**Crop-spraying quadcopter, 40 litres**

**Who needs it**
- Farms and spraying contractors whose fields are too wet, steep or small for a tractor.
- One operator brings it by van, sets it up at the field's edge and flies many short loads a day.

**What it must do**
- Carry 40 L (40 kg) of spray liquid.
- Deliver at least 10 L/min, with the droplet size changeable in flight.
- Hover for 10 minutes at full load on one battery.
- Give a peak thrust of at least 1.8 times the full weight.

**Size and mass**
- Ready to fly with an empty tank: 55 kg at most.
- Packed for the van: within 1,250 x 1,000 mm on the floor and 1,050 mm high.

**Handling**
- Packs and unpacks by hand, without tools.
- No rotor may lose its support by a single slip of the hand: two separate actions are needed.
- One person changes the battery without tools.
- The tank comes out for washing and repair without opening the electronics.

**Must fit**
- The customers' battery packs: 66.6 V, 30 Ah, 13.4 kg, body 140 x 236 x 306 mm, 240 A continuous and 540 A for 10 s. The plug faces down on a long side; small ledges stand out from both ends.

**Environment**
- Pesticide, fertiliser, dust, strong sun and daily washing. Protection IP57.

**Making it**
- 200 a year.
- A small metalworking and assembly shop.
- Matched steel tools for large plastic parts are out of reach at this volume.
- The tumbler takes only small parts.

# The design

**What a full load asks**

I budget 48.4 kg with battery, so the full craft weighs 88.4 kg and each rotor holds 88.4 x 9.81 / 4 = 217 N in hover. For full thrust I take 432 N a rotor. A hard landing I take as 3 g on four legs: 650 N each.

**Rotors and arms that still fit the van**

Rotor size sets flying time, and arm length sets packed size.

| Choice | Option | Result |
|---|---|---|
| Rotor | 1,000 mm | Hover power rises as 1/diameter: 11.7 x 1.22 = 14.3 kW, about 8 minutes to an empty pack. Fails |
| | 1,400 mm | Tips meet at 1,400 mm between axes. For a 180 mm gap, arms and frame height grow by 148 mm: 1,078 mm high when packed. Fails |
| | **1,220 mm** | 180 mm between tips fore and aft |
| Arms | Fixed | 1,520 x 1,560 mm over the motors. Fails |
| | Folding level | Front and rear arms overlap by 2 x 578 - 696 = 460 mm, so they need two heights |
| | **Folding down** | One joint for all four; 1,077 x 904 mm packed |
| Droplets | Pressure nozzles | Droplet size changes with flow |
| | **Spinning discs** | Disc speed sets the size, the pump sets the flow |

The fold pins lie 664 mm above the ground. A folded arm reaches 645 mm down, leaving 19 mm. That fixes the height of the frame.

**An arm joint that thrust closes**

The pin lies 28 mm below the tube's axis. Thrust therefore presses the upper faces of root and sleeve together: 432 N x 0.578 m = 250 N m, or about 5 kN at a 50 mm lever. The 8 mm pin in double shear sees 5,000 / 100 = 50 MPa. At the sleeve's end the 50 x 46 mm carbon tube sees 222 N m / 3,480 mm³ = 64 MPa.

The latch carries only the arm's weight: at most 24 N m at rest and 72 N m in a 3 g landing, or about 1,200 N on its cross pin. The catch is an arc about the lever's pivot, so this load has no lever to open it. A sprung safety pin must first be drawn 5 mm; only then does the lever lift.

**Frame and legs**

A one-piece moulded shell would need the large tools that we lack. Two levels of 3 mm deck, 65 mm apart, sandwich the roots and beams instead. An arm's moment becomes 286 N m / 0.068 m = 4.2 kN in each deck. Spring pins of 8 mm carry that shear, and screws clamp.

The skid legs are 30 x 2 mm tube, splayed 11.5°. At 3 g the foot's 129 mm offset gives 84 N m, or 73 MPa in the leg, ignoring the brace.

In the van the arm holders alone let go at about 27 N, or a sideways jolt near 0.3 g. Hard braking gives about 0.8 g, or 72 N, so each leg carries a captive hook-and-loop strap, closed by hand round the folded arm. Each of its two runs takes about 47 N; over 60 mm of overlap that is 0.04 N/mm², about half of what such straps usually hold. In flight the strap is wound round its leg, just above the brace.

**Liquid against battery**

The tank stands 65 mm ahead of centre and the battery 211 mm behind: 40 x 65 = 2,600 kg mm against 13.4 x 211 = 2,830. As the tank drains, the balance moves aft by some 30 to 55 mm, small against rotors 700 mm out.

The tank holds about 26 L in its belly and 17 L above. It rests on four load cells, which show what remains. It is fast on the left and slides on shoulder pins on the right, so heat can stretch it.

**What each drive needs and has**

| Drive | Needs | Has |
|---|---|---|
| Rotor, direct | 217 N at an assumed 70% rotor efficiency: 2.7 kW, 10.7 N m at 2,400 rpm; 22 N m at full thrust | 11 N m rated, 22 peak |
| Spray disc, 88 mm | 3.25 L/min flung at 64 m/s: 0.15 N m | 0.17 N m rated |
| Pump, one per nozzle pair | 6.5 L/min | 8 L/min at 2 bar |

Two 6002 bearings carry each rotor. Each blade pulls about 6.4 kN at 3,300 rpm; a sleeve held in hub and top plate takes it in double shear, so the pivot bolt only sets friction.

The discs hang on folding stalks under the rotors, 180 mm above the ground.

**Pieces, materials and processes at 200 a year**

| Pieces | Material | Process, and what it asks |
|---|---|---|
| Decks | 6061-T6, 3 mm | Laser, then drilled; edges broken on the router, as they are too large to tumble |
| Beams, arm roots, sleeves, motor mounts | 6061-T6 | Extruded, then sawn or milled; one constant section each |
| Motor base and bell, nozzle parts | 6061-T6 | Turned, with some milling |
| Motor shafts, blade sleeves | 304 stainless | Turned |
| Skids, braces, leg flanges | 6061-T6 | Bent or laser cut, welded, aged, powder-coated |
| Arm holders | Acetal, 12 mm | Laser; flat outline |
| Tank | HDPE, 3 mm | Rotomoulded; 2 to 3° draft, blind insert pockets |
| Neck ring | HDPE | Turned, spin-welded to the tank |
| Nose and tail covers, shroud | ASA, ABS, 2 mm | Vacuum-formed on one-sided tools; draft, no undercuts |
| Clips, battery guide, spray disc | PA6, acetal | Small mouldings |

Bought: carbon tubes, arm straps, blades, motor sets, controllers, pumps, strainer, load cells, radars, cameras, radio and satellite receiver.

**Current, leads and hoses**

Full thrust takes 4 x 7.6 = 30.4 kW at the shafts, and about 520 A with losses. The battery socket feeds two potted copper bus bars. From these a pair of 10 mm² leads runs to each arm, through a plug in the root. A loose coil in the tube gives 80 mm of slack; folding uses 55 mm.

The pumps have M12 plugs and the flow meter and terrain radar M8, so a sensor cannot be put on a pump's supply. Clear 8 mm hose runs under each arm and down its stalk.

**Building and servicing it**

1. Screw roots and beams to the lower decks, fit the units between, then close the upper decks.
2. Add the welded landing gear with its arm holders and straps, then the bus bars and avionics.
3. Build each arm on the bench with motor and stalk; pin it on and fit its latch.
4. Fit covers, then lower in the tank with pumps and shroud already attached.
5. Add propellers and battery.

To take the tank out, undo its four fastenings at the load cells, four plugs under the nose and the four nozzle hoses. The strainer bowl unscrews from below.

**Check against the brief**

| Target | Verdict |
|---|---|
| 40 L | Met, about 43 L inside |
| 10 L/min | Met by the ratings, 13 L/min |
| Droplet size changeable | Disc speed is adjustable; droplets to be tested |
| 10 minutes' loaded hover | Missed in daily use: 2.0 kWh / 11.7 kW = 10.2 minutes empties the pack; with a fifth in reserve, 8 minutes. Ten minutes with that reserve allow 9.6 kW, enough for about 29 L, or 27 L if the craft comes out 2 kg heavier: does the buyer prefer that, or 8 minutes with 40 L? |
| Thrust 1.8 times weight | 4 x 432 / 867 = 2.0, to be tested |
| 55 kg | Not yet shown: 48.4 kg budgeted; the pieces as sized may come out some 2 kg heavier, so the first craft is to be weighed |
| Packed size | Met: 1,077 x 904 x 930 mm |
| Folding without tools | Met: latch, stalk, blades and strap work by hand |
| Two actions to unlock | Met: draw the safety pin, then lift the lever |
| Battery by one person | No tools: one hand frees the hook, the other lifts 13.4 kg; to be tried over a day's changes |
| Customers' packs | Body fits with 0.5 mm a side; plug and ledges to be checked on a pack |
| Tank out, electronics shut | Met, with hand tools |
| IP57 | To be tested; it rests on sealed units, plugs and potting, as the covers are open below. The open rotor motors need potted windings and sealed bearings, not in the model yet |
| Chemicals, sun | Not shown: ABS weathers, so the shroud must change to ASA; plastics, seals and coatings are to be soaked in the farms' mixes |
| 200 a year | No large matched tools needed; the shop's hours are to be added up |

Weak spots that stay open:
- With 16 A for the discs and 5 A for the power module, the rotors' 520 A pass the pack's 540 A, so full thrust must be capped; 1.8 times the weight takes about 450 A. The motors have no torque to spare at full thrust and only about 3% in loaded hover, or hardly any if the craft comes out 2 kg heavier: a stronger set must be chosen.
- No switch reports an open latch, so the motors can start on an arm that isn't locked: missed. A sealed switch on each must keep them from starting until the safety pin has caught on the arm, not merely sprung back in an open lever. Its place beside the pin, the way of its lead and the four inputs have still to be worked out; the model below has no such switch.
- Folded blades are held only by their friction washers; they need a clip for the van.
- There is no stop button on the craft; the battery must be pulled to isolate it. The pilot's radio stops the rotors first; that they also stop on the ground when its link fails is to be tested. A stop line to the pack's power switch has yet to be designed.
- An arm whose strap is left open can leave its holder on a rough road or in hard braking. Dust weakens the straps' grip, so they are to be washed with the craft and replaced when worn. The holders' fingers must be stiffened to hold without them.
- The obstacle radars look through the covers, which may cost range; if a trial shows it, the covers need openings.

Release waits for the latch switch, the other open points and the buyer's answer on hover.

design.py (build123d, millimetres) builds the pieces and their assembly, and ends with product, the parts list, where each made piece names the folder of its shop programs. Its other words: bodies: what moves as one, the first standing still; joins: how the copies of a body hold; joints: a tree, each at 0 in the pose drawn; stops: copies that meet at the end of a range; followers: pushed along until they touch; springs: their two ends; cables: drawn only; order: each copy with the way it comes from, and how far; show: about six seconds of the product at work; limbs: a latch, tab or flap that bends as part of its piece; carries: the load of its use; yearly: how many are made in a year; spec: the ratings, loads, sizes and flows of such a product; drives: what moves each axis; tools: tool points with their payload; balances: it walks, flies, swims or balances. Part 1 of 5:

FILE: design.py
"""Agricultural spraying quadcopter, 40 litres. The nose points to -x; y is the right side."""

import functools
import math

from build123d import *


# Arms. Along an arm s runs outward from the fold pin, t across it, and h up from the tube's axis.
ARM_ANGLE = 37.5  # from the cross axis
HINGE_X, HINGE_Y, ARM_Z = 348, 261, 692
CORNERS = [(-1, -1), (-1, 1), (1, 1), (1, -1)]
ARM_NAMES = ["front left", "front right", "rear right", "rear left"]
ROTOR_ANGLES = [157, 121, 162, 160]
MOTOR_S = 578
TUBE_D, TUBE_WALL, TUBE_FROM, TUBE_TO = 50, 2, 13, 592
FERRULE_D, FERRULE_BORE, FERRULE_L = 45.9, 40, 70  # glued into the tube's clamped end
SLEEVE_D, CLAMP_BORE, LUG_W, SLIT_W = 56, 50.05, 24, 2

# Centre frame
DECK_LO, DECK_HI, DECK_T = 655, 720, 3
DECK_TOP, DECK_BOTTOM = DECK_HI + DECK_T, DECK_LO - DECK_T
BEAM_W, BEAM_H, BEAM_Y = 20, DECK_HI - DECK_LO, 205
BEAM_WEB, BEAM_FLANGE = 2.5, 7.5
CROSS_L, CROSS_HOLE_Y, CROSS_XS = 240, 90, (-262, 130.5, 291.5)  # the last two guide the battery, with 0.5 a side
CELL_XS, CELL_PITCH, CELL_H, CELL_SINK = (-216, 82), 28, 15, 6
CELL_HOLE_XS = [x + side * CELL_PITCH / 2 for x in CELL_XS for side in (-1, 1)]
DUCT_X, DUCT_L, DUCT_H, DUCT_WALL, DUCT_KEY_D = -28, 320, 20, 1.5, 10.5
DUCT_HOLE_XS = (2 * DUCT_X - CELL_HOLE_XS[2], CELL_HOLE_XS[2])
DECK_EDGE_S, NOSE_DECK_TIP, TAIL_DECK_TIP, WING_HOLE_X = -62, 452, 428, 150
NOSE_WING_X, TAIL_WING_XS = -192, dict(lower=140, upper=56)
DOWEL_D, DOWEL_L, BEAM_DOWEL_XS = 8, 10, (-250, 172)  # spring pins, DIN 1481, carry the shear between decks, beams and roots
BLOCK_L, BLOCK_PITCH = 72, 52

# Arm root and fold
ROOT_FROM, STOP_S, ROOT_CORNER, HEEL_R = -105, 10, 20, 12
ROOT_TOP, ROOT_BOTTOM = DECK_HI - ARM_Z, DECK_LO - ARM_Z
ROOT_VOID = (46, -19, 20, 15)  # width, floor, roof, corner
ROOT_WINDOW_S, ROOT_WINDOW = -81, (28, 24, 6.5)
ROOT_TOP_HOLES, ROOT_TOP_DOWELS = [(-69, 0), (-99, 0)], [(-84, 0)]
ROOT_BOTTOM_HOLES, ROOT_BOTTOM_DOWELS = [(s, t) for s in (-80, -97) for t in (-12, 12)], [(-74, 0), (-97, 0)]
ROOT_THREAD = 13
PIN_H, PIN_D, PIN_HEAD_D, PIN_HEAD_T, PIN_THREAD = -28, 8, 13, 2.5, 12
BUSH_D, BUSH_L, BUSH_FLANGE_D, BUSH_T = 10, 9.5, 15, 1
FORK_W, FORK_FROM, FORK_DEPTH, FORK_CORNER = LUG_W + 2 * BUSH_T + 0.2, -15, 20, 5.5
TONGUE_R, SLEEVE_TO, SLEEVE_BORE = 8.5, 64, 38
SLEEVE_SCREWS, SLEEVE_SCREW_H, SLEEVE_LOCK_S, LOCK_M = (41, 56), -31.5, 30, 3
SAW_D, SAW_END = 50, (45, -44)  # the slit's run-out
RIB_W, RIB_TOP, RIB_FOOT = 14, 43, 28.4
ARM_PLUG, ARM_PLUG_S, COAX_PLUG, COAX_T = (46, 16, 30), -37, (26, 8), -14  # the arm's leads part inside its root

# Arm latch
LATCH_AT, EAR_R, EAR_SLOT, LATCH_BOLT_D, LATCH_HOLE_D = (-3, 35), 7, 8.8, 6, 6.03
LATCH_PIN_AT, LATCH_PIN_D, LATCH_PIN_L, LATCH_PIN_SEAT, LATCH_PLAY = (30, 34), 5, 24, 4.98, 0.05
LEVER_W, LEVER_GAP, LEVER_HEEL, LEVER_WEB, LEVER_NOSE, LATCH_SHOULDER = 24.6, 14.6, 6.95, 7.5, 15, 25
LEVER_BACK = [(24, 17), (90, 9.5)]  # from the pivot
CATCH_TOP, CATCH_RAMP, RIB_CORNER = LATCH_AT[1] + LEVER_WEB - 0.03, (35, 22), 3.3  # the ramp's foot and where it ends
SAFETY_AT, SAFETY_D, SAFETY_TRAVEL = (61.5, 33), 4, 5
KEEPER_FROM, KEEPER_TOP, KEEPER_LIP, KEEPER_RAMP = 50, 42, 0.6, 50  # the lug that the safety pin slides under
SAFETY_WIRE, SAFETY_SPRING_D, SAFETY_COILS, SAFETY_FREE, SAFETY_PLUG = 0.6, 4.6, 12, 21, 6
CLOSER_WIRE, CLOSER_R, CLOSER_TURNS, CLOSER_PITCH, CLOSER_REACH, CLOSER_PRELOAD = 0.9, 4.25, 7, 1, 6.5, 55  # the lever's torsion spring

# Motor pod
MOUNT_FROM, MOUNT_TO, MOUNT_BORE, MOUNT_LUG_H = 522, 622, 50.1, -38
PAD_W, PAD_LO, PAD_HI, PAD_NECK = 80, 32, 38, 30
MOUNT_SCREWS, MOUNT_SCREW_H, LAMP_SCREW_S = (529, 543), -32, 614
SEAM_S, SEAM_R, SEAM_DEPTH, SEAM_ANGLE = (553, 590), 1, 0.4, 48  # they end short of the pad and the lugs
BRACKET_HOLES, AERIAL_AT, MOUNT_THREAD = [(555, -6.5), (606, 6.5)], (616.5, -6.5), 8
MOTOR_HOLES = [(x, y) for x in (-16, 16) for y in (-33, 33)]
BASE_D, BASE_FOOT, STATOR_SEAT_D, STATOR_Z, STATOR_BORE, BASE_H = 84, 9, 50, 18, 42, 50
BEARING_D, BEARING_W, BEARING_RING_D, SHAFT_D, LOWER_BEARING_Z = 32, 9, 20.4, 15, 8  # bearing 6002
RECESS_D, RECESS_H, BASE_BORE = 53, 4.5, 28
MOTOR_COVER_D, MOTOR_COVER_T, MOTOR_COVER_R, MOTOR_COVER_THREAD = 52, 1.5, 21, 6
STATOR_D, STATOR_H, STATOR_TEETH, MAGNETS = 111, 22, 36, 42
BELL_D, CAN_BORE, CAN_FROM, CAN_TO = 120, 116, 12, 45
BELL_RIM_BORE, BELL_SPIGOT, BELL_UNDER, BELL_EDGE, BELL_DOME, BELL_TOP, BELL_BOSS_D, BELL_NOSE_D = 110, 3, 53, 55, 58, 65, 50, 19
VENTS, VENT_W, VENT_TOP = 18, 13, 51
SHAFT_FROM, SHAFT_PRESS, SHAFT_HEAD_D, SHAFT_HEAD_T, CLIP_GROOVE_D, CLIP_GROOVE_W = 5, 0.04, 20, 3, 14.3, 1.1  # groove for DIN 471 15 x 1
BLADE_R, HUB_W, HUB_T, HUB_BLOCK, HUB_PLATE_T = 38, 34, 8, 40, 4
HUB_HOLES = [(x, y) for x in (-12, 12) for y in (-11, 11)]
HUB_RECESS = SHAFT_HEAD_T + 0.5
BLADE_ROOT_D, BLADE_ROOT_T, BLADE_WASHER_D, BLADE_WASHER_T, BLADE_SWING = 32, 10, 30, 1, 96
PIVOT_D, PIVOT_BORE, PIVOT_SEAT, PIVOT_FLANGE_D, PIVOT_FLANGE_T, BLADE_BUSH_D = 12, 8.2, 3.5, 18, 1, 14
HUB_GAP = BLADE_ROOT_T + 2 * BLADE_WASHER_T
# A blade's sections: distance from the pivot, leading edge, chord, twist, thickness, rise.
BLADE = [(24, 14, 28, 0, 9, 0), (48, 18, 46, 9, 9.5, 0), (78, 27, 76, 17, 9, 0), (115, 33, 93, 18, 8.5, 0), (165, 34, 94, 16, 8, 1), (225, 32, 87, 13.5, 7, 2), (290, 29, 78, 11.5, 6, 4),
         (355, 26, 69, 10, 5, 6), (420, 22, 59, 8.5, 4.2, 8), (475, 18, 50, 8, 3.5, 10), (520, 13, 41, 7.5, 3, 12), (552, 4, 28, 7, 2.2, 13), (572, -12, 9, 7, 1.2, 14)]
ESC_FROM, ESC_TO, ESC_W, ESC_LO, ESC_HI, ESC_FINS = 388, 508, 54, 21, 56, 7
ESC_GUARD, ESC_LUG = (8, 30, 33, 51), (12, 13, 12)  # the guard over the phase leads: length, width, bottom, top
STRAP_S, STRAP_L, STRAP_WALL, STRAP_TOP, STRAP_FOOT, STRAP_W, STRAP_WINDOW, STRAP_WINDOW_H = 436, 62, 2.5, 20, 6, 76, 30, -4
STRAP_HOLES = [(x, y) for x in (-23, 23) for y in (-33, 33)]
LEAD_SLOT_S = 484  # the leads leave the tube under the controller
LAMP_D, LAMP_L, LAMP_PLUG = 54, 23, 16
LEAD_OUT_S, LEAD_OUT_D, LEAD_OUT_ROLL = 599, 10, 135  # the nozzle's and the aerial's leads lie in a notch of the mount
HOSE_CLIP_S, STALK_CLIP_S, CLIP_T, CLIP_DRAFT, CLIP_LUG_W, CLIP_SCREW_H = 98, 303, 10, 1, 10, 33
HOSE_H, HOSE_GAP, HOSE_LUG_W, HOSE_SCREW_H, STRUT_HOSE_H = -30.5, 15, 24, -37, -33
PRONG_T, FORK_BARB, STRUT_FOOT = 1.8, 1.2, (9.3, 1.5, 4.2)  # each prong of the stalk's clip bends from its strut by its barb

# Stalk and nozzle. Heights are counted from the stalk's pivot.
STALK_S, STALK_H = 582, -76
KNUCKLE_R, KNUCKLE_W, CHEEK_T, BRACKET_T, BRACKET_WALL, BRACKET_FROM, BRACKET_TO, BRACKET_DROP = 13, 18, 5, 6, 5, 549, 611, 17
DISC_SPRING, FRICTION_D, FRICTION_T = (12.5, 6.2, 0.7, 1), 24, 1.5  # DIN 2093 A: outside, inside, thickness, free height
CLEVIS_W = KNUCKLE_W + 2 * FRICTION_T
BRACKET_W, CLEVIS_TOP, CLEVIS_CORNER, CLEVIS_STOP, STALK_HOLE_D = CLEVIS_W + 2 * CHEEK_T, 24, 5.5, KNUCKLE_R + 0.03, 6.1
FLANGE_D, FLANGE_T, FLANGE_Z, FLANGE_SCREW_R, REGISTER = 54, 5, -42, 23.2, 1
RING_D, RING_WALL, RING_L, REGISTER_D = 40, 2, 20, 40.2
DRIVER_D, DRIVER_L, RING_NOTCH, RING_HOLE_D = 32, 15, 5, 6
RING_Z = FLANGE_Z - FLANGE_T + REGISTER
SOCKET_Z = RING_Z - RING_L + REGISTER
SOCKET_D, SOCKET_END, STALK_D, STALK_WALL, STALK_FROM, STALK_TO, STALK_BORE, LEAD_BORE = 23, -140, 18, 1.5, -100, -358, 18.1, 12
CONE_FROM, CONE_TIP_D, CONE_FOOT_D, NOZZLE_Z, NOZZLE_D, NOZZLE_L = -328, 22, 29, -367, 50, 35
NOZZLE_BORE, NOZZLE_FLOOR, NOZZLE_SCREW_R, NOZZLE_SCREW_ANGLES, NOZZLE_HOLE_D = 35.1, 3, 21, (30, 150, 270), 8
NOZZLE_RIBS, RIB_PITCH, RIB_GROOVE_W, RIB_GROOVE_D, RIB_FIRST = 7, 3.5, 2, 47.6, 7
DISC_MOTOR_D, DISC_MOTOR_L, DISC_MOTOR_HOLE_R, DISC_SHAFT_D, DISC_FLAT = 35, 29, 8, 5, 2
SQUEEZED = 0.8  # the fitted share of a flat seal's thickness; seals are drawn free, reaching into their seats
GASKET_T, FEED_T, FEED_BORE, FEED_LUG_W, FEED_LUG_R, PORT_R = 1, 12, 23, 16, 46, 34
CHAMBER_R, CHAMBER_W, CHAMBER_DEPTH, OUTLETS, OUTLET_D, PASSAGE_DEPTH = 14, 3, 9, 6, 1.5, 8
PORT_D, PORT_PITCH, PORT_THREAD, PLUG_THREAD = 9.73, 0.907, 7.5, 5.5  # G1/8
FEED_Z = NOZZLE_Z - NOZZLE_L - GASKET_T * SQUEEZED
DISC_Z = FEED_Z - FEED_T - 1.5
TIE_Y, TIE_ZS = 13.2, (-162, -250)  # where the hose is tied to the stalk
DISC_D, DISC_TOP_D, DISC_H, DISC_WALL, DISC_EYE_R, DISC_HUB, DISC_TEETH = 88, 70, 18, 2, 19, (0, -8), 60
DISC_FILLET = DISC_WALL / 2  # inside the dish's shoulder, and at the hub's roots

# Landing gear
SKID_X, SKID_HALF, SKID_D, SKID_WALL, SKID_R = -18, 242, 30, 2, 95
SPLAY, KNEE_ANGLE, FOOT_X, ARCH_Z = 11.5, 14, 210, 98
LEG_FLANGE_T, LEG_FLANGE_PITCH = 8, 60
# The flanges' corners, from the leg. They reach inboard to a second row of screws
LEG_FLANGES = {-1: [(38, 21), (-38, 21), (-62, -15), (-41, -43), (38, -21)], 1: [(38, 21), (-38, 21), (-38, -31), (38, -31)]}
LEG_TOP = DECK_BOTTOM - LEG_FLANGE_T / 2
BRACE_D, BRACE_WALL, BRACE_R, BRACE_Z, BRACE_BOW, BRACE_ROOT_Y, BRACE_TIP_Y, BRACE_RISE = 20, 2, 45, 380, 246, 150, 62, 12
HOLDER_T, HOLDER_SCREW_YS, HOLDER_THREAD, HOLDER_SEAT = 12, (200, 228), 17, TUBE_D / 2 + 0.15
FINGER_W, FINGER_ROOT, FINGER_TIP, FINGER_SLOT, HOLDER_THROAT = 7, -67, 26, 6, 40  # the holders' spring fingers, from the tube's axis; 27 N free the tube
ARM_STRAP_T, ARM_STRAP_W, ARM_STRAP_Z = 1, 20, 400  # drawn wound round its leg; in the van it also goes round the folded arm
ARM_STRAP_PITCH, ARM_STRAP_HALVES = 1.8, 9  # its half turns

# Covers
COVER_WALL, COVER_DRAFT, COVER_RIM, COVER_TOOL_Z, COVER_HALF, FACET_S = 2, 3, 636, 621, 244, -51
NOSE = dict(tip=472, corner=115, edge=268, roof=[(0, 808), (70, 803), (104, 793), (126, 778), (260, 733)])
TAIL = dict(tip=448, corner=122, edge=284, roof=[(0, 762), (90, 756), (260, 733)])
HORN_X, HORN_Y, HORN_TOP, HORN_TIP_D, HORN_TAPER = 342, 143, 832, 32, 12
SLOT_PLAY, COVER_SCREW_T, COVER_SCREW_Z, COVER_WASHER_T = 0.6, 117, 714, 1
PLUG_NOTCH = (316, 45, 6.5)  # room for the battery's plug: back, half width, corner
TAB_W, TAB_T, TAB_BASE, TAB_DROP, TAB_HOLE = 20, 2, 24, 14, 14

# Tank and shroud
TANK_X, TANK_WALL, TANK_DRAFT, TANK_PARTING, TANK_TOP, TANK_CROWN_R = -65, 3, 2, 756, 860, 2200
SHOULDER_L, SHOULDER_W, SHOULDER_Z = 394, 446, DECK_TOP + CELL_H
BELLY_L, BELLY_W, STEP_FROM, STEP_TO = 360, 344, 584, 536
KEEL = [(-130, 521), (-66, 461), (-24, 461), (55, 526), (130, 540)]
KEEL_Z, OUTLET_X, OUTLET_THREAD = KEEL[1][1], (KEEL[1][0] + KEEL[2][0]) / 2, 16
NECK_AT, NECK_D, NECK_TOP, NECK_PITCH, LID_D, LID_SKIRT, LID_TOP, HEIGHT = (-69, 79), 206, 905, 4, 230, 18, 922, 930
NECK_SEAT, NECK_HOLE_D, NECK_BORE = NECK_TOP - LID_SKIRT, 186, 180  # the thread is on a ring, spin-welded to the tank
SIEVE_SEAT_D, SIEVE_LIP, LID_SEAL_T, OUTLET_SEAL_T = 187, 2, 3, 2
DENT_W, DENT_DEPTH, DENT_Z, DENT_R = 170, 13, 765, 40  # in the tank's front
SHROUD_X, SHROUD_W, SHROUD_WALL, SHROUD_TOP, SHROUD_RIM, SHROUD_KNEE, SHROUD_FLOOR, SHROUD_TOE = -52, 280, 2, 570, 541, 464, 376, 322
SHROUD_CORNER_Y, SHROUD_CORNER_Z, SHROUD_GAP, SHROUD_PLAY = 128, 529, 5, 1
SHROUD_TAB, TAB_NOTCH = (-64, 36), (-46, 3, 560)  # on the front wall: from and to, and the notch's floor
FLUTE_X, FLUTE_Y, FLUTE_TOP, FLUTE_R, FLUTE_FLARE, SHROUD_HOLE_D = 140, 107, 530, 10, 15, 8
DRAIN_Y, DRAIN_D, TOE_HOLE_ZS, TOE_HOLE_D, BOWL_HOLE_D = 110, 8, (352, 368), 4, 48
INSERT_D, INSERT_L, INSERT_Y = 12, 22, SHOULDER_W / 2 + 1  # the inserts cut their thread in blind, moulded pockets
POCKET_D, POCKET_L, POCKET_MOUTH, POCKET_FLARE, POCKET_R = 11, 23, 7, 30, 6
CELL_GAP, CELL_LIP_T, CELL_LIP_TOP, CELL_SLOT = 5, 6, TANK_PARTING + 10, (15, 8.4)  # the gap and the slot take the tank's 1% of scatter and its growth in the sun
TEES_AT, TEE_STEM_D, LEAD_HOLE = [(52, 520), (-52, 500)], 12, (0, 514, 22)
PUMP_Y, PUMP_Z, PUMP_D, PUMP_L, PUMP_HEAD, PUMP_FOOT, PUMP_PORT = 42, 425, 46, 84, (58, 34), (14, 5), (10, 12)
STEM_D, STEM_TO, SPIGOT_D, VALVE_L, STRAINER_POST = 12, 18, 20, 20, 31
METER_X, UNIT_SCREW_Y, TERRAIN = -110, 22, (30, 80, 14)

# Battery and electrics
BATTERY_X, BATTERY = 211, (140, 236, 472, 778)  # length, width, bottom, top
LEDGE_Y, LEDGE_T, LEDGE_PITCH, BAY_Y, GUIDE, GUIDE_SCREW = 126, 12, 45, 122, (80, 118.5, 138), (27, 131)
HOOK_W, HOOK_T, HOOK_FOOT, HOOK_BARB, HOOK_PLAY, GUIDE_WALL, GUIDE_FLANGE, GUIDE_DRAFT = 24, 4.5, 672, 3, 0.4, 3, 3.5, 0.6
HANDLE, HANDLE_WINDOW, HANDLE_WELL = (150, 44), (126, 26), (84, 18)  # the well under the handle: length and depth
SOCKET_X, SOCKET_SIZE, SOCKET_EAR_X, SOCKET_SEAL_T = 298, (26, 70, 25), 7, 2
POWER_BLADE, DATA_PLUG, CONTACT_FLOAT = (18, 3, 20), (10, 5, 9), 0.8  # the contacts float further than the pack can move in its guides
BUS_XS, BUS, BUS_LUG_Y, BUS_FIX_Y, BUS_TAB_Y = (332, 362), (20, 120, 4), 50, 30, 12
CARRIER, CARRIER_SCREW_X, CARRIER_WALL, CARRIER_CORNER, CARRIER_FLANGE, POTTING_H = (66, 161, 12), 384, 2.5, 8, 13, 15
CARRIER_X, BUS_Z = SOCKET_X + (SOCKET_SIZE[0] + CARRIER[0]) / 2, DECK_TOP + CARRIER[2]
BOARD_X, BOARD, BOARD_HOLES, STANDOFF_H = -402, (130, 70, 1.6), [(x, y) for x in (-60, 60) for y in (-30, 30)], 8
BOARD_Z = DECK_TOP + STANDOFF_H
PORT_NAMES = ["rear camera", "flow meter", "terrain radar", "rear radar", "battery", "front radar", "power module", "RTK receiver", "radio", "front camera"]
PORTS = {name: (-49 + 11 * k, 27) for k, name in enumerate(PORT_NAMES)}
CELL_PORTS, SUPPLY_PORT, PILOT_PORT = [(17 + 11 * k, -27) for k in range(4)], (-45, -27), (0, -27)
TRAY_X, TRAY, DAMPER_H, DAMPER_D = -322, (84, 92, 3), 15, 15
DAMPERS = [(x, y) for x in (-33, 33) for y in (-37, 37)]
# Boxed units: length, width, height; each has an ear at both ends of its width.
UNITS = dict(pilot=(46, 58, 18), radio=(46, 46, 22), rtk=(46, 46, 14), power=(60, 90, 30), radar=(22, 84, 52))
EAR, EAR_T = 5, 2.5
RADIO_AT, RTK_AT, POWER_AT, FRONT_RADAR_AT, REAR_RADAR_AT = (-305, 92), (-305, -92), (-335, 0), (-432, 0), (408, 0)
CAMERA_X, REAR_CAMERA_X, CAMERA_SCREW_Y, CAMERA_Z = -408, 385, 22, 617
LEAD_WAYS, LEAD_WAY_D = [(-385, 95), (-385, 60), (-385, -95)], 16  # grommets under the nose
LOOM_WINDOW, LOOM_WINDOWS, TRIM_T = (56, 44), {-1: (-368, 96), 1: (347, 106)}, 1.5  # the leads pass the upper decks here

PITCH = {3: 0.5, 4: 0.7, 5: 0.8, 6: 1, 8: 1.25, PORT_D: PORT_PITCH}
CLEAR = {3: 3.4, 4: 4.5, 5: 5.5, 6: 6.6, 8: 9}
CAP_HEAD = {3: (5.5, 3, 2.5), 4: (7, 4, 3), 5: (8.5, 5, 4), 6: (10, 6, 5), 8: (13, 8, 6)}  # ISO 4762: across, high, key
BUTTON_HEAD = {3: (5.7, 1.65, 2), 4: (7.6, 2.2, 2.5), 5: (9.5, 2.75, 3), 6: (10.5, 3.3, 4)}  # ISO 7380
CLINCH = {4: (5.4, 7.9), 5: (6.4, 8.7)}  # self-clinching nuts: shank, body
SHOULDER = {4: (3, 7, 1.5, 7, 3, 2), 6: (5, 9.5, 2.4, 10, 4.5, 3), 8: (6, 11, 2.5, 13, 5.5, 4)}  # ISO 7379: thread, its length, neck; head across, high, key
LOCK_NUT = {3: (5.5, 2.4, 4), 4: (7, 3.2, 5), 5: (8, 4.7, 6.2), 6: (10, 5.2, 7)}  # ISO 10511: flats, hexagon, height
WASHER_T, HEAVY_WASHER_T = 1.6, 3  # M6: ISO 7089 and DIN 7349
UP, DOWN = (Align.CENTER, Align.CENTER, Align.MIN), (Align.CENTER, Align.CENTER, Align.MAX)
FROM_Y = (Align.CENTER, Align.MIN)
X, Y, Z = Vector(1, 0, 0), Vector(0, 1, 0), Vector(0, 0, 1)
SIDES = (-1, 1)


def sin(a):
    return math.sin(math.radians(a))


def cos(a):
    return math.cos(math.radians(a))


def tan(a):
    return math.tan(math.radians(a))


def polar(r, angle):
    return (r * cos(angle), r * sin(angle))


def at(point, out):
    """A place on a face: its z points out of the material."""
    return Plane(Vector(point), z_dir=out).location


def drilled(places, d, depth):
    with Locations(*places):
        Cylinder(d / 2, depth, align=DOWN, mode=Mode.SUBTRACT)


def tapped(places, m, depth):
    """Blind threads, with two pitches of core hole below."""
    drilled(places, m, depth)
    drilled(places, m - PITCH[m], depth + 2 * PITCH[m])


def turned(profile):
    """The half section of a round piece, from (diameter, z) corners."""
    return Plane.XZ * Face(Wire.make_polygon([(d / 2, z) for d, z in profile]))


def circles_at(piece, z):
    """A round piece's edges at that height, the smallest first."""
    return piece.edges().filter_by(GeomType.CIRCLE).filter_by(lambda edge: abs(edge.arc_center.Z - z) < 0.001).sort_by(SortBy.RADIUS)


def border(faces):
    """The edges round a patch of faces."""
    return [e for f in faces for e in f.edges() if sum(e.is_same(k) for g in faces for k in g.edges()) == 1]


def on_arm(s, t):
    """The plan position of a point of the rear right arm; t counts toward the centre line."""
    return (HINGE_X + s * sin(ARM_ANGLE) + t * cos(ARM_ANGLE), HINGE_Y + s * cos(ARM_ANGLE) - t * sin(ARM_ANGLE))


def across_arm(y, s):
    """Where the line square to that arm at s crosses y."""
    return (HINGE_X + (s - (y - HINGE_Y) * cos(ARM_ANGLE)) / sin(ARM_ANGLE), y)


def beside_root(y):
    """Where the outer side of that arm's root crosses y."""
    x0, y0 = on_arm(0, -SLEEVE_D / 2)
    return (x0 + (y - y0) * tan(ARM_ANGLE), y)


def both_sides(half):
    return [*half, *[(x, -y) for x, y in half[::-1] if y]]


HEADINGS = [math.degrees(math.atan2(sy * cos(ARM_ANGLE), sx * sin(ARM_ANGLE))) for sx, sy in CORNERS]
ARMS = [Pos(sx * HINGE_X, sy * HINGE_Y, ARM_Z) * Rot(0, 0, heading) for (sx, sy), heading in zip(CORNERS, HEADINGS)]
INBOARD = [-sx * sy for sx, sy in CORNERS]
MOTORS = [arm * Pos(MOTOR_S, 0, PAD_HI) for arm in ARMS]
ROTORS = [motor * Rot(0, 0, angle - heading) for motor, angle, heading in zip(MOTORS, ROTOR_ANGLES, HEADINGS)]
BLADES = [[rotor * Rot(0, 0, turn) * Pos(BLADE_R, 0, BELL_TOP + HUB_T + HUB_GAP / 2) for turn in (0, 180)] for rotor in ROTORS]
STALKS = [arm * Pos(STALK_S, 0, STALK_H) for arm in ARMS]
LEG_XS = [SKID_X + side * SKID_HALF for side in SIDES]
LEG_HOLE_XS = [x + side * LEG_FLANGE_PITCH / 2 for x in LEG_XS for side in SIDES]
BEAM_HOLE_XS = sorted({*CELL_HOLE_XS, *DUCT_HOLE_XS, *LEG_HOLE_XS[1:], WING_HOLE_X})
BEAM_HALF = beside_root(BEAM_Y)[0] - 0.2


# ---------------------------------------------------------------- centre frame


def beam_section():
    with BuildSketch() as section:
        RectangleRounded(BEAM_W, BEAM_H, 1.5)
        RectangleRounded(BEAM_W - 2 * BEAM_WEB, BEAM_H - 2 * BEAM_FLANGE, 2, mode=Mode.SUBTRACT)
    return section.sketch


def beam_holes(xs):
    return [at((x, 0, side * BEAM_H / 2), side * Z) for x in xs for side in SIDES]


def make_side_beam():
    with BuildPart() as beam:
        extrude(Plane.YZ * beam_section(), BEAM_HALF + BEAM_W, both=True)
        for side in SIDES:
            split(bisect_by=Plane((side * BEAM_HALF, 0, 0), z_dir=(-side * cos(ARM_ANGLE), sin(ARM_ANGLE), 0)))
        drilled(beam_holes(BEAM_HOLE_XS), 5, BEAM_FLANGE + 1)
        drilled(beam_holes(BEAM_DOWEL_XS), DOWEL_D, BEAM_FLANGE + 1)
    return beam.part


def make_cross_beam():
    with BuildPart() as beam:
        extrude(Plane.YZ * beam_section(), CROSS_L / 2, both=True)
        drilled(beam_holes((-CROSS_HOLE_Y, CROSS_HOLE_Y)), 5, BEAM_FLANGE + 1)
    return beam.part


BLOCK_HOLE_XS = (-BLOCK_PITCH / 2, BLOCK_PITCH / 2)
BLOCKS = [(LEG_XS[1], side * (BEAM_Y - BEAM_W)) for side in SIDES] + [(BATTERY_X, -GUIDE[1] - BEAM_W / 2)]


def make_deck_block():
    """A short piece of beam between the tail decks. Two back the rear legs' inner screws, and one guides the battery's left side."""
    with BuildPart() as block:
        extrude(Plane.YZ * beam_section(), BLOCK_L / 2, both=True)
        drilled(beam_holes(BLOCK_HOLE_XS), 5, BEAM_FLANGE + 1)
    return block.part


def duct_section():
    with BuildSketch() as section:
        Rectangle(BEAM_W, DUCT_H, align=(Align.CENTER, Align.MAX))
        with Locations((-DUCT_WALL, -DUCT_H / 2)):
            Rectangle(BEAM_W, DUCT_H - 2 * DUCT_WALL, mode=Mode.SUBTRACT)
    return section.sketch


DUCT_HOLES = [x - DUCT_X for x in DUCT_HOLE_XS]


def make_cable_duct():
    """A channel that opens toward the tank. Its holes are symmetric, so it serves on both sides."""
    with BuildPart() as duct:
        extrude(Plane.YZ * duct_section(), DUCT_L / 2, both=True)
        drilled([Pos(x, 0, 0) for x in DUCT_HOLES], CLEAR[5], DUCT_WALL)
        drilled([at((x, 0, -DUCT_H), -Z) for x in DUCT_HOLES], DUCT_KEY_D, DUCT_WALL)
    return duct.part


def ears(unit, place):
    return [(place[0], place[1] + side * (UNITS[unit][1] / 2 + EAR)) for side in SIDES]


def root_holes(holes, end):
    return [(end * x, side * y) for x, y in (on_arm(s, t) for s, t in holes) for side in SIDES]


def pairs(xs, y):
    return [(x, side * y) for x in xs for side in SIDES]


def facet_s(z, inset=0):
    """Where a cover's slanted face crosses its arm, at height z."""
    return FACET_S - inset - (z - COVER_TOOL_Z) * tan(COVER_DRAFT)


TAB_S = facet_s(DECK_TOP + TAB_T, COVER_WALL)
GUIDE_SCREWS = [(BATTERY_X + side * GUIDE_SCREW[0], GUIDE_SCREW[1]) for side in SIDES]
BLOCK_SCREWS = [(x + along_x, y) for x, y in BLOCKS for along_x in BLOCK_HOLE_XS]
BOARD_POSTS = [(BOARD_X - y, x) for x, y in BOARD_HOLES]
TRAY_POSTS = [(TRAY_X + x, y) for x, y in DAMPERS]
SOCKET_SCREWS, CARRIER_SCREWS = pairs([SOCKET_X + SOCKET_EAR_X], SOCKET_SIZE[1] / 2 + EAR), pairs([CARRIER_SCREW_X], BUS_LUG_Y)


def deck_holes(end, level):
    """A deck's clearance holes by their size, its M3 threads, the seats of its M4 clinch nuts, and its spring pins. The nose is end -1, the tail end 1."""
    on_beams = [x for x in BEAM_HOLE_XS if (x < NOSE_WING_X if end < 0 else x > TAIL_WING_XS[level])]
    frame = root_holes(ROOT_BOTTOM_HOLES if level == "lower" else ROOT_TOP_HOLES, end) + pairs(on_beams, BEAM_Y) + pairs([x for x in CROSS_XS if x * end > 0], CROSS_HOLE_Y)
    dowels = root_holes(ROOT_BOTTOM_DOWELS if level == "lower" else ROOT_TOP_DOWELS, end) + pairs([BEAM_DOWEL_XS[end > 0]], BEAM_Y)
    clear, nuts = {CLEAR[5]: frame + (BLOCK_SCREWS if end > 0 else []), CLEAR[4]: GUIDE_SCREWS if end > 0 else []}, []
    if level == "lower":
        clear[CLEAR[4]] = clear[CLEAR[4]] + pairs([CAMERA_X if end < 0 else REAR_CAMERA_X], CAMERA_SCREW_Y)
        clear[LEAD_WAY_D] = LEAD_WAYS if end < 0 else [(REAR_CAMERA_X - 35, 0)]
        threads = ears("power", POWER_AT) + ears("radar", FRONT_RADAR_AT) if end < 0 else ears("radar", REAR_RADAR_AT)
    else:
        nuts = root_holes([(TAB_S - TAB_HOLE, COVER_SCREW_T)], end) + (TRAY_POSTS + pairs([-HORN_X], HORN_Y) if end < 0 else CARRIER_SCREWS)
        threads = BOARD_POSTS + ears("radio", RADIO_AT) + ears("rtk", RTK_AT) if end < 0 else SOCKET_SCREWS
    return clear, threads, nuts, dowels


DECK_WINDOWS = {  # x, y, length, width
    (-1, "lower"): [(-315, side * 105, 60, 70) for side in SIDES],
    (-1, "upper"): [(x, y, *LOOM_WINDOW) for x, y in both_sides([LOOM_WINDOWS[-1]])] + [(TRAY_X, 0, 60, 46)],
    (1, "lower"): [(BATTERY_X, side * 157, 120, 26) for side in SIDES] + [(345, side * 80, 56, 90) for side in SIDES],
    (1, "upper"): [(BATTERY_X, side * 157, 120, 26) for side in SIDES] + [(x, y, *LOOM_WINDOW) for x, y in both_sides([LOOM_WINDOWS[1]])],
}


def deck_outline(end, level):
    """The laser's cut of a deck, without its drilled holes."""
    outer, inner = BEAM_Y + BEAM_W / 2, BEAM_Y - BEAM_W / 2
    tip, wing, back = (NOSE_DECK_TIP, -NOSE_WING_X, -CROSS_XS[0]) if end < 0 else (TAIL_DECK_TIP, TAIL_WING_XS[level], CROSS_XS[1])
    back -= BEAM_W / 2
    half = [(tip, 50), across_arm(120, DECK_EDGE_S), on_arm(DECK_EDGE_S, -SLEEVE_D / 2), beside_root(outer), (wing, outer), (wing, inner), (back, inner)]
    with BuildSketch() as deck:
        Polygon(*[(end * x, y) for x, y in both_sides(half)][::end], align=None)
        fillet(deck.vertices(), 3)
        for x, y, length, width in DECK_WINDOWS[end, level]:
            with Locations((x, y)):
                RectangleRounded(length, width, 10, mode=Mode.SUBTRACT)
        if end > 0:
            with Locations((BATTERY_X, 0)):
                RectangleRounded(CROSS_XS[2] - CROSS_XS[1] - BEAM_W, 2 * BAY_Y, 3, mode=Mode.SUBTRACT)
                if level == "upper":
                    RectangleRounded(HOOK_W + 4, GUIDE[2] - 2, 2, align=FROM_Y, mode=Mode.SUBTRACT)
        for d, places in deck_holes(end, level)[0].items():
            if places:
                with Locations(*places):
                    Circle(d / 2, mode=Mode.SUBTRACT)
    return deck.sketch


def deck(end, level):
    with BuildPart() as plate:
        extrude(deck_outline(end, level), DECK_T, dir=Z)
        for d, places in zip((3, CLINCH[4][0], DOWEL_D), deck_holes(end, level)[1:]):
            if places:
                drilled([Pos(x, y, DECK_T) for x, y in places], d, DECK_T)
    return plate.part


def make_lower_nose_deck():
    return deck(-1, "lower")


def make_upper_nose_deck():
    return deck(-1, "upper")


def make_lower_tail_deck():
    return deck(1, "lower")


def make_upper_tail_deck():
    return deck(1, "upper")


# ---------------------------------------------------------------- arm fold


def root_outline(play=0):
    with BuildSketch() as outline:
        with Locations((0, ROOT_TOP + play)):
            Rectangle(SLEEVE_D + 2 * play, BEAM_H + (40 if play else 0), align=(Align.CENTER, Align.MAX))
        fillet(outline.vertices().group_by(Axis.Y)[-1], ROOT_CORNER + play)
    return outline.sketch


def root_section():
    width, floor, roof, corner = ROOT_VOID
    with BuildSketch() as section:
        add(root_outline())
        fillet(section.vertices().group_by(Axis.Y)[0], 1.5)
        Rectangle(RIB_W, RIB_TOP, align=FROM_Y)
        with Locations((0, floor)):
            RectangleRounded(width, roof - floor, corner, align=FROM_Y, mode=Mode.SUBTRACT)
    return section.sketch


def make_arm_root():
    with BuildPart() as root:
        extrude(Plane.YZ.offset(ROOT_FROM) * root_section(), STOP_S - ROOT_FROM)
        with BuildSketch(Plane.XZ) as side:
            with Locations((ROOT_FROM, ROOT_BOTTOM)):
                Rectangle(STOP_S - ROOT_FROM, BEAM_H, align=Align.MIN)
            fillet(side.vertices().group_by(Axis.X)[-1].sort_by(Axis.Y)[0], HEEL_R)
            with Locations(LATCH_AT):
                Circle(EAR_R)
                Rectangle(2 * EAR_R, EAR_R, align=(Align.CENTER, Align.MAX))
                Circle(LATCH_HOLE_D / 2, mode=Mode.SUBTRACT)
            with Locations((ROOT_WINDOW_S, 0)):
                RectangleRounded(*ROOT_WINDOW, mode=Mode.SUBTRACT)
            with Locations((0, PIN_H)):
                Circle(PIN_D / 2, mode=Mode.SUBTRACT)
        extrude(amount=SLEEVE_D, both=True, mode=Mode.INTERSECT)
        with BuildSketch(Plane.XY.offset(ROOT_BOTTOM)):
            with Locations((FORK_FROM, 0)):
                RectangleRounded(40, FORK_W, FORK_CORNER, align=(Align.MIN, Align.CENTER))
        extrude(amount=FORK_DEPTH, mode=Mode.SUBTRACT)
        with Locations((LATCH_AT[0], 0, ROOT_TOP)):
            Box(3 * EAR_R, EAR_SLOT, 3 * EAR_R, align=UP, mode=Mode.SUBTRACT)
        for places, d in ((ROOT_TOP_HOLES, 5), (ROOT_TOP_DOWELS, DOWEL_D)):
            drilled([Pos(s, t, ROOT_TOP) for s, t in places], d, ROOT_TOP - ROOT_VOID[2] + 1)
        drilled([at((s, t, ROOT_BOTTOM), -Z) for s, t in ROOT_BOTTOM_DOWELS], DOWEL_D, ROOT_VOID[1] - ROOT_BOTTOM + 1)
        tapped([at((s, t, ROOT_BOTTOM), -Z) for s, t in ROOT_BOTTOM_HOLES], 5, ROOT_THREAD)
    return root.part


def sleeve_section():
    with BuildSketch() as section:
        Circle(SLEEVE_D / 2)
        Rectangle(RIB_W, RIB_TOP, align=FROM_Y)
        Rectangle(LUG_W, TONGUE_R - PIN_H, align=(Align.CENTER, Align.MAX))
        Circle(SLEEVE_BORE / 2, mode=Mode.SUBTRACT)
    return section.sketch


def clamp_holes(places):
    """M4 clamp screws through a pair of lugs: clear in the near one, tapped in the far one."""
    near = [at((s, -LUG_W / 2, h), -Y) for s, h in places]
    drilled(near, 4, LUG_W)
    drilled(near, CLEAR[4], LUG_W / 2)


def lock_holes(s):
    return [at((s, side * SLEEVE_D / 2, 0), side * Y) for side in SIDES]


CATCH_R = math.dist(LATCH_AT, LATCH_PIN_AT) - LATCH_PIN_D / 2 - LATCH_PLAY
KEEPER_UNDER = SAFETY_AT[1] + SAFETY_D / 2 + 0.2


def rib_line():
    """The top of the sleeve's rib: a ramp that lifts the lever as the arm comes up, the catch, and the safety pin's keeper.

    The catch's face is an arc about the lever's pivot, so the arm's weight has no lever on it at any opening.
    """
    face = lambda h: (LATCH_AT[0] + math.sqrt(CATCH_R**2 - (h - LATCH_AT[1]) ** 2), h)
    back, lip = SAFETY_AT[0] - RIB_CORNER, KEEPER_UNDER + KEEPER_LIP
    with BuildLine(mode=Mode.PRIVATE) as line:
        Polyline((STOP_S, CATCH_RAMP[0]), (CATCH_RAMP[1], CATCH_TOP), face(CATCH_TOP))
        RadiusArc(face(CATCH_TOP), face(RIB_FOOT), CATCH_R)
        Polyline(face(RIB_FOOT), (KEEPER_FROM, RIB_FOOT), (KEEPER_FROM, KEEPER_TOP), (SLEEVE_TO - (KEEPER_TOP - lip) / tan(KEEPER_RAMP), KEEPER_TOP), (SLEEVE_TO, lip),
                 (SLEEVE_TO, KEEPER_UNDER), (back, KEEPER_UNDER), (back, RIB_FOOT), (SLEEVE_TO, RIB_FOOT))
    return line.line


def sleeve_outline():
    low = PIN_H - TONGUE_R
    with BuildSketch() as outline:
        with BuildLine():
            add(rib_line())
            Polyline((SLEEVE_TO, RIB_FOOT), (SLEEVE_TO, low), (STOP_S, low), (STOP_S, CATCH_RAMP[0]))
        make_face()
        fillet([v for v in outline.vertices() if STOP_S < v.X < SLEEVE_TO and RIB_FOOT - 0.1 < v.Y < KEEPER_UNDER + 0.1], RIB_CORNER)
    return outline.sketch


def make_arm_sleeve():
    with BuildPart() as sleeve:
        extrude(Plane.YZ.offset(-TONGUE_R) * sleeve_section(), SLEEVE_TO + TONGUE_R)
        with BuildSketch(Plane.XZ):
            add(sleeve_outline())
            with Locations((0, PIN_H)):
                Circle(TONGUE_R)
                Rectangle(STOP_S, 2 * TONGUE_R, align=(Align.MIN, Align.CENTER))
                Circle(BUSH_D / 2, mode=Mode.SUBTRACT)
        extrude(amount=SLEEVE_D, both=True, mode=Mode.INTERSECT)
        with Locations(*[(STOP_S, side * (LUG_W + SLEEVE_D) / 2, 0) for side in SIDES]):
            Box(SLEEVE_D, SLEEVE_D, 2 * SLEEVE_D, align=(Align.MAX, Align.CENTER, Align.CENTER), mode=Mode.SUBTRACT)
        drilled([at((SLEEVE_TO, 0, 0), X)], CLAMP_BORE, SLEEVE_TO - TUBE_FROM)
        with BuildSketch(Plane.XZ):
            with Locations((SAW_END[0] + SAW_D / 2, SAW_END[1])):
                SlotCenterToCenter(SAW_D, SAW_D)
        extrude(amount=SLIT_W / 2, both=True, mode=Mode.SUBTRACT)
        clamp_holes([(s, SLEEVE_SCREW_H) for s in SLEEVE_SCREWS])
        drilled(lock_holes(SLEEVE_LOCK_S), LOCK_M, 5)
    return sleeve.part


PIN_L = SLEEVE_D - 0.2
HINGE_PIN = [(0, PIN_HEAD_T), (PIN_HEAD_D - 1.6, PIN_HEAD_T), (PIN_HEAD_D, PIN_HEAD_T - 0.8), (PIN_HEAD_D, 0), (PIN_D - 0.03, 0), (PIN_D - 0.03, 0.5 - PIN_L), (PIN_D - 1.03, -PIN_L), (0, -PIN_L)]


def make_hinge_pin():
    with BuildPart() as pin:
        revolve(turned(HINGE_PIN))
        tapped([at((0, 0, -PIN_L), -Z)], 5, PIN_THREAD)
    return pin.part


LEVER_PIN, LEVER_SAFETY = ((s - LATCH_AT[0], h - LATCH_AT[1]) for s, h in (LATCH_PIN_AT, SAFETY_AT))
LEVER_L = LEVER_BACK[-1][0]
SPRING_BORE = at((LEVER_L, 0, LEVER_SAFETY[1]), X)
SAFETY_FITTED = LEVER_L - SAFETY_PLUG - LEVER_SAFETY[0] - SAFETY_D / 2


def lever_outline():
    with BuildSketch() as side:
        Polygon((-LEVER_HEEL, -LEVER_HEEL), (LEVER_L, -LEVER_HEEL), *LEVER_BACK[::-1], (-LEVER_HEEL, LEVER_WEB + 3), align=None)
        fillet(side.vertices().group_by(Axis.X)[0].sort_by(Axis.Y)[0], LEVER_HEEL)
        fillet(side.vertices().sort_by(Axis.Y)[-1], 80)
        fillet(side.vertices().group_by(Axis.X)[-1], 2)
    return side.sketch


def safety_slot():
    with BuildSketch() as slot:
        with Locations((LEVER_SAFETY[0] + SAFETY_TRAVEL / 2, LEVER_SAFETY[1])):
            SlotCenterToCenter(SAFETY_TRAVEL, SAFETY_D + 0.1)
    return slot.sketch


def make_latch_lever():
    """About its pivot. Its cross pin holds the arm; it opens only once the sprung safety pin is drawn toward its nose."""
    with BuildPart() as lever:
        with BuildSketch(Plane.XZ):
            add(lever_outline())
            add(safety_slot(), mode=Mode.SUBTRACT)
            Circle(LATCH_HOLE_D / 2, mode=Mode.SUBTRACT)
            with Locations(LEVER_PIN):
                Circle(LATCH_PIN_SEAT / 2, mode=Mode.SUBTRACT)
        extrude(amount=LEVER_W / 2, both=True)
        with BuildSketch(Plane.XY.offset(LEVER_WEB)):
            with Locations((LEVER_L - LEVER_NOSE, 0)):
                RectangleRounded(2 * LEVER_L, LEVER_GAP, RIB_CORNER, align=(Align.MAX, Align.CENTER))
        extrude(amount=-LEVER_WEB - LEVER_HEEL, mode=Mode.SUBTRACT)
        drilled([SPRING_BORE], SAFETY_PLUG - PITCH[SAFETY_PLUG], LEVER_NOSE)
        drilled([SPRING_BORE], SAFETY_PLUG, SAFETY_PLUG + 2)
    return lever.part


def make_safety_spring():
    return ring(SAFETY_SPRING_D, SAFETY_SPRING_D - 2 * SAFETY_WIRE, SAFETY_FITTED)


# The closing spring lies round the pivot: the tip of one leg on the root, and that of the other under the lever's heel.
CLOSER_TIPS = [Vector(-CLOSER_REACH, v) for v in (ROOT_TOP - LATCH_AT[1] + CLOSER_WIRE / 2, LEVER_WEB - CLOSER_WIRE / 2)]
CLOSER_ANGLES = [math.degrees(math.atan2(tip.Y, tip.X) - side * math.acos(CLOSER_R / tip.length)) for tip, side in zip(CLOSER_TIPS, SIDES)]
CLOSER_WIND = CLOSER_ANGLES[1] - CLOSER_ANGLES[0] + 360 * CLOSER_TURNS
CLOSER_L = CLOSER_PITCH * CLOSER_WIND / 360
CLOSER_LEGS = [(tip + Z * side * CLOSER_L / 2, Vector(*polar(CLOSER_R, angle), side * CLOSER_L / 2)) for tip, angle, side in zip(CLOSER_TIPS, CLOSER_ANGLES, SIDES)]


def make_latch_spring():
    with BuildPart() as spring:
        with BuildSketch():
            Circle(CLOSER_R + CLOSER_WIRE / 2 + 0.02)
            Circle(CLOSER_R - CLOSER_WIRE / 2 - 0.02, mode=Mode.SUBTRACT)
        extrude(amount=(CLOSER_L + CLOSER_WIRE) / 2 + 0.02, both=True)
        for tip, root in CLOSER_LEGS:
            barb(at(tip, root - tip), (root - tip).length, CLOSER_WIRE)
    return spring.part


FERRULE = [(FERRULE_D - 1, 0), (FERRULE_D, 0.5), (FERRULE_D, FERRULE_L - 1), (FERRULE_D - 2, FERRULE_L), (FERRULE_BORE, FERRULE_L), (FERRULE_BORE, 0)]
FERRULE_HOLES = [at((0, side * FERRULE_D / 2, SLEEVE_LOCK_S - TUBE_FROM), side * Y) for side in SIDES]


def make_arm_ferrule():
    """It backs the carbon wall where the sleeve grips and pries."""
    with BuildPart() as ferrule:
        revolve(turned(FERRULE))
        drilled(FERRULE_HOLES, CLEAR[LOCK_M], 5)
    return ferrule.part


def make_arm_tube():
    with BuildPart() as tube:
        with BuildSketch(Plane.YZ.offset(TUBE_FROM)):
            Circle(TUBE_D / 2)
            Circle(TUBE_D / 2 - TUBE_WALL, mode=Mode.SUBTRACT)
        extrude(amount=TUBE_TO - TUBE_FROM)
        drilled(lock_holes(SLEEVE_LOCK_S) + lock_holes(MOTOR_S), CLEAR[LOCK_M], 8)
        with BuildSketch():
            with Locations((LEAD_SLOT_S, 0)):
                SlotOverall(44, 24)
        extrude(amount=TUBE_D, mode=Mode.SUBTRACT)
    return tube.part


CLIP_HOLE, HOSE_HOLE = at((0, -CLIP_LUG_W / 2, CLIP_SCREW_H), -Y), at((0, -HOSE_LUG_W / 2, HOSE_SCREW_H), -Y)


def upright(half):
    """An outline that is the same on both sides, from (h, t) corners."""
    return Face(Wire.make_polygon([(-t, h) for h, t in both_sides(half)]))


def drafted(outline, mode=Mode.ADD):
    """A feature of a clip, with draft both ways from its middle."""
    extrude(Plane.YZ * outline, CLIP_T / 2, both=True, taper=CLIP_DRAFT if mode == Mode.ADD else -CLIP_DRAFT, mode=mode)


def disc_at(h, d):
    return Face(Wire.make_circle(d / 2, Plane((0, h, 0))))


def clip_ring(hole, gap, drill):
    """A ring for the arm tube, split between two lugs. The screw's hole is drilled after moulding."""
    half, h = -hole.position.Y, hole.position.Z
    way_ = math.copysign(1, h)
    drafted(disc_at(0, SLEEVE_D))
    drafted(upright([(h + 5 * way_, half), (20 * way_, half)]))
    drafted(disc_at(0, TUBE_D), Mode.SUBTRACT)
    drafted(upright([(TUBE_D * way_, gap / 2), (20 * way_, gap / 2)]), Mode.SUBTRACT)
    if drill:
        drilled([hole], CLEAR[3], 2 * half)


def make_hose_clip(drill=True):
    """The hose runs between its lugs, over the screw."""
    with BuildPart() as clip:
        clip_ring(HOSE_HOLE, HOSE_GAP, drill)
    return clip.part

def make_stalk_clip(drill=True):
    """Two struts carry a fork that snaps over the stowed stalk; the hose runs between them."""
    seat, prong, throat = STALK_D / 2 + 0.02, STALK_D / 2 + PRONG_T, STALK_D / 2 - FORK_BARB
    foot, inner, outer = STRUT_FOOT
    with BuildPart() as clip:
        drafted(upright([(-20, 15), (STALK_H + foot, outer)]))
        drafted(upright([(-19, 12.1), (STALK_H + foot - 1, inner)]), Mode.SUBTRACT)
        drafted(disc_at(STALK_H, 2 * prong))
        drafted(upright([(STALK_H - 1, prong - 0.1), (STALK_H - 12, prong + 0.9)]))
        drafted(disc_at(STALK_H, 2 * seat), Mode.SUBTRACT)
        drafted(upright([(STALK_H, throat), (STALK_H - 4.5, throat), (STALK_H - 13, seat + 1)]), Mode.SUBTRACT)
        clip_ring(CLIP_HOLE, SLIT_W, drill)
    return clip.part


# ---------------------------------------------------------------- motor pod and rotor


def mount_section():
    with BuildSketch() as section:
        Circle(SLEEVE_D / 2)
        Rectangle(PAD_NECK, PAD_LO, align=FROM_Y)
        with Locations((0, PAD_LO)):
            Rectangle(PAD_W, PAD_HI - PAD_LO, align=FROM_Y)
        Rectangle(LUG_W, -MOUNT_LUG_H, align=(Align.CENTER, Align.MAX))
        Circle(MOUNT_BORE / 2, mode=Mode.SUBTRACT)
    return section.sketch


LEAD_OUT = Pos(LEAD_OUT_S, 0, 0) * Rot(LEAD_OUT_ROLL, 0, 0) * Pos(0, 0, SLEEVE_D / 2)
SEAM_PATH_R = SLEEVE_D / 2 + SEAM_R - SEAM_DEPTH


def make_motor_mount():
    with BuildPart() as mount:
        extrude(Plane.YZ.offset(MOUNT_FROM) * mount_section(), MOUNT_TO - MOUNT_FROM)
        with Locations((MOTOR_S, 0, 0)):
            Box(2 * BASE_D, SLIT_W, TUBE_D, align=DOWN, mode=Mode.SUBTRACT)
        with BuildSketch(Plane.XY.offset(PAD_LO)):
            with Locations((MOTOR_S, 0)):
                Rectangle(2 * BASE_D, BASE_D + 2)
                Circle(BASE_D / 2, mode=Mode.SUBTRACT)
        extrude(amount=PAD_HI - PAD_LO, mode=Mode.SUBTRACT)
        drilled([Pos(MOTOR_S + x, y, PAD_HI) for x, y in MOTOR_HOLES], CLEAR[4], PAD_HI - PAD_LO)
        tapped([at((s, t, MOUNT_LUG_H), -Z) for s, t in [*BRACKET_HOLES, AERIAL_AT]], 4, MOUNT_THREAD)
        clamp_holes([(s, MOUNT_SCREW_H) for s in MOUNT_SCREWS])
        drilled(lock_holes(MOTOR_S), LOCK_M, 5)
        drilled(lock_holes(LAMP_SCREW_S), CLEAR[3], 5)
        with BuildSketch(Plane(LEAD_OUT)):
            with Locations((MOUNT_TO - LEAD_OUT_S, 0)):
                SlotCenterToCenter(2 * (MOUNT_TO - LEAD_OUT_S), LEAD_OUT_D)
        extrude(amount=-4, mode=Mode.SUBTRACT)
        with BuildPart(mode=Mode.PRIVATE) as seam:
            with BuildSketch(Plane.XZ.rotated((90 - SEAM_ANGLE, 0, 0))):
                with Locations((0, SEAM_PATH_R)):
                    Circle(SEAM_R)
            revolve(axis=Axis.X, revolution_arc=2 * SEAM_ANGLE)
            with Locations(*[Rot(90 + side * SEAM_ANGLE, 0, 0) * Pos(0, 0, SEAM_PATH_R) for side in SIDES]):
                Sphere(SEAM_R, rotation=(90, 0, 0))
        with Locations(*[Pos(s, 0, 0) * Rot(0, 0, turn) for s in SEAM_S for turn in (0, 180)]):
            add(seam.part, mode=Mode.SUBTRACT)
    return mount.part


UPPER_BEARING_Z, SEAT_D = BASE_H - BEARING_W, BEARING_D - 0.02  # seats N7
BASE_OUTSIDE = [(BASE_D - 1, 0), (BASE_D, 0.5), (BASE_D, BASE_FOOT - 1), (BASE_D - 2, BASE_FOOT), (STATOR_SEAT_D, BASE_FOOT), (STATOR_SEAT_D, STATOR_Z), (STATOR_BORE - 0.04, STATOR_Z), (STATOR_BORE - 0.04, BASE_H - 1), (STATOR_BORE - 2.04, BASE_H)]
BASE_INSIDE = [(SEAT_D + 1, BASE_H), (SEAT_D, BASE_H - 0.5), (SEAT_D, UPPER_BEARING_Z), (BASE_BORE, UPPER_BEARING_Z), (BASE_BORE, LOWER_BEARING_Z + BEARING_W),
               (SEAT_D, LOWER_BEARING_Z + BEARING_W), (SEAT_D, RECESS_H + 0.5), (SEAT_D + 1, RECESS_H), (RECESS_D, RECESS_H), (RECESS_D, 0)]
MOTOR_COVER_HOLES = [polar(MOTOR_COVER_R, 120 * k) for k in range(3)]


def make_motor_base():
    with BuildPart() as base:
        revolve(turned(BASE_OUTSIDE + BASE_INSIDE))
        drilled([Pos(x, y, BASE_FOOT) for x, y in MOTOR_HOLES], 4, BASE_FOOT)
        tapped([at((x, y, RECESS_H), -Z) for x, y in MOTOR_COVER_HOLES], 3, MOTOR_COVER_THREAD)
    return base.part


def make_motor_cover():
    with BuildPart() as cover:
        Cylinder(MOTOR_COVER_D / 2, MOTOR_COVER_T, align=UP)
        drilled([Pos(x, y, MOTOR_COVER_T) for x, y in MOTOR_COVER_HOLES], CLEAR[3], MOTOR_COVER_T)
    return cover.part


BELL_FOOT = CAN_TO - BELL_SPIGOT
BELL_TOPSIDE = [(SHAFT_D + 1, BELL_TOP), (BELL_BOSS_D - 1, BELL_TOP), (BELL_BOSS_D, BELL_TOP - 0.5), (BELL_BOSS_D, BELL_DOME), (BELL_D - 6, BELL_EDGE + 1), (BELL_D, BELL_EDGE - 1), (BELL_D, CAN_TO)]
BELL_SPIGOT_SIDE = [(CAN_BORE - 0.06, CAN_TO), (CAN_BORE - 0.06, BELL_FOOT + 0.5), (CAN_BORE - 1.06, BELL_FOOT)]
BELL_UNDERSIDE = [(BELL_RIM_BORE, BELL_FOOT), (BELL_RIM_BORE, BELL_UNDER), (BELL_NOSE_D, BELL_UNDER), (BELL_NOSE_D, BASE_H), (SHAFT_D, BASE_H), (SHAFT_D, BELL_TOP - 0.5)]


def make_motor_bell():
    with BuildPart() as bell:
        revolve(turned(BELL_TOPSIDE + BELL_SPIGOT_SIDE + BELL_UNDERSIDE))
        with BuildSketch(Plane.XY.offset(VENT_TOP)):
            with PolarLocations(BELL_D / 2 - 2, VENTS):
                Rectangle(14, VENT_W)
        extrude(amount=BELL_FOOT - VENT_TOP, mode=Mode.SUBTRACT)
        drilled([Pos(x, y, BELL_TOP) for x, y in HUB_HOLES], 4, BELL_TOP - BELL_UNDER)
    return bell.part


SHAFT_TOP = BELL_TOP + SHAFT_HEAD_T
MOTOR_SHAFT = [(0, SHAFT_FROM), (SHAFT_D - 1, SHAFT_FROM), (SHAFT_D, SHAFT_FROM + 0.5), (SHAFT_D, BASE_H + 0.5), (SHAFT_D + SHAFT_PRESS, BASE_H + 1), (SHAFT_D + SHAFT_PRESS, BELL_TOP),
               (SHAFT_HEAD_D - 0.05, BELL_TOP), (SHAFT_HEAD_D - 0.05, SHAFT_TOP - 0.5), (SHAFT_HEAD_D - 1.05, SHAFT_TOP), (0, SHAFT_TOP)]


def make_motor_shaft():
    with BuildPart() as shaft:
        revolve(turned(MOTOR_SHAFT))
        low = LOWER_BEARING_Z - CLIP_GROOVE_W
        revolve(turned([(CLIP_GROOVE_D, low), (SHAFT_D + 1, low), (SHAFT_D + 1, LOWER_BEARING_Z), (CLIP_GROOVE_D, LOWER_BEARING_Z)]), mode=Mode.SUBTRACT)
    return shaft.part


PHASE_BLOCK = (-52, -44, 5)  # the stator's lead-out: from, to, height of the leads


def make_stator():
    with BuildPart() as stator:
        with BuildSketch(Plane.XY.offset(STATOR_Z)):
            Circle(42)
            with PolarLocations(STATOR_D / 2 - 7.1, STATOR_TEETH):
                Rectangle(14, 4)
            with PolarLocations(STATOR_D / 2 - 0.9, STATOR_TEETH):
                Rectangle(1.4, 8)
            with PolarLocations(31.5, 8):
                SlotOverall(18, 11, rotation=90, mode=Mode.SUBTRACT)
            Circle(STATOR_BORE / 2, mode=Mode.SUBTRACT)
        extrude(amount=STATOR_H)
        with Locations((0, 0, STATOR_Z + STATOR_H / 2)):
            with PolarLocations(48, STATOR_TEETH):
                Box(10, 7, STATOR_H + 7)
        with Locations((PHASE_BLOCK[0], 0, PHASE_BLOCK[2] - 3)):
            Box(PHASE_BLOCK[1] - PHASE_BLOCK[0], 18, STATOR_Z - PHASE_BLOCK[2], align=(Align.MIN, Align.CENTER, Align.MIN))
    return stator.part


def make_magnet_ring():
    with BuildPart() as ring:
        revolve(turned([(CAN_BORE, CAN_FROM), (BELL_D - 1, CAN_FROM), (BELL_D, CAN_FROM + 0.5), (BELL_D, CAN_TO), (CAN_BORE, CAN_TO)]))
        with Locations((0, 0, STATOR_Z)):
            with PolarLocations(STATOR_D / 2 + 0.5, MAGNETS):
                Box(2.4, 7, STATOR_H, align=(Align.MIN, Align.CENTER, Align.MIN))
    return ring.part
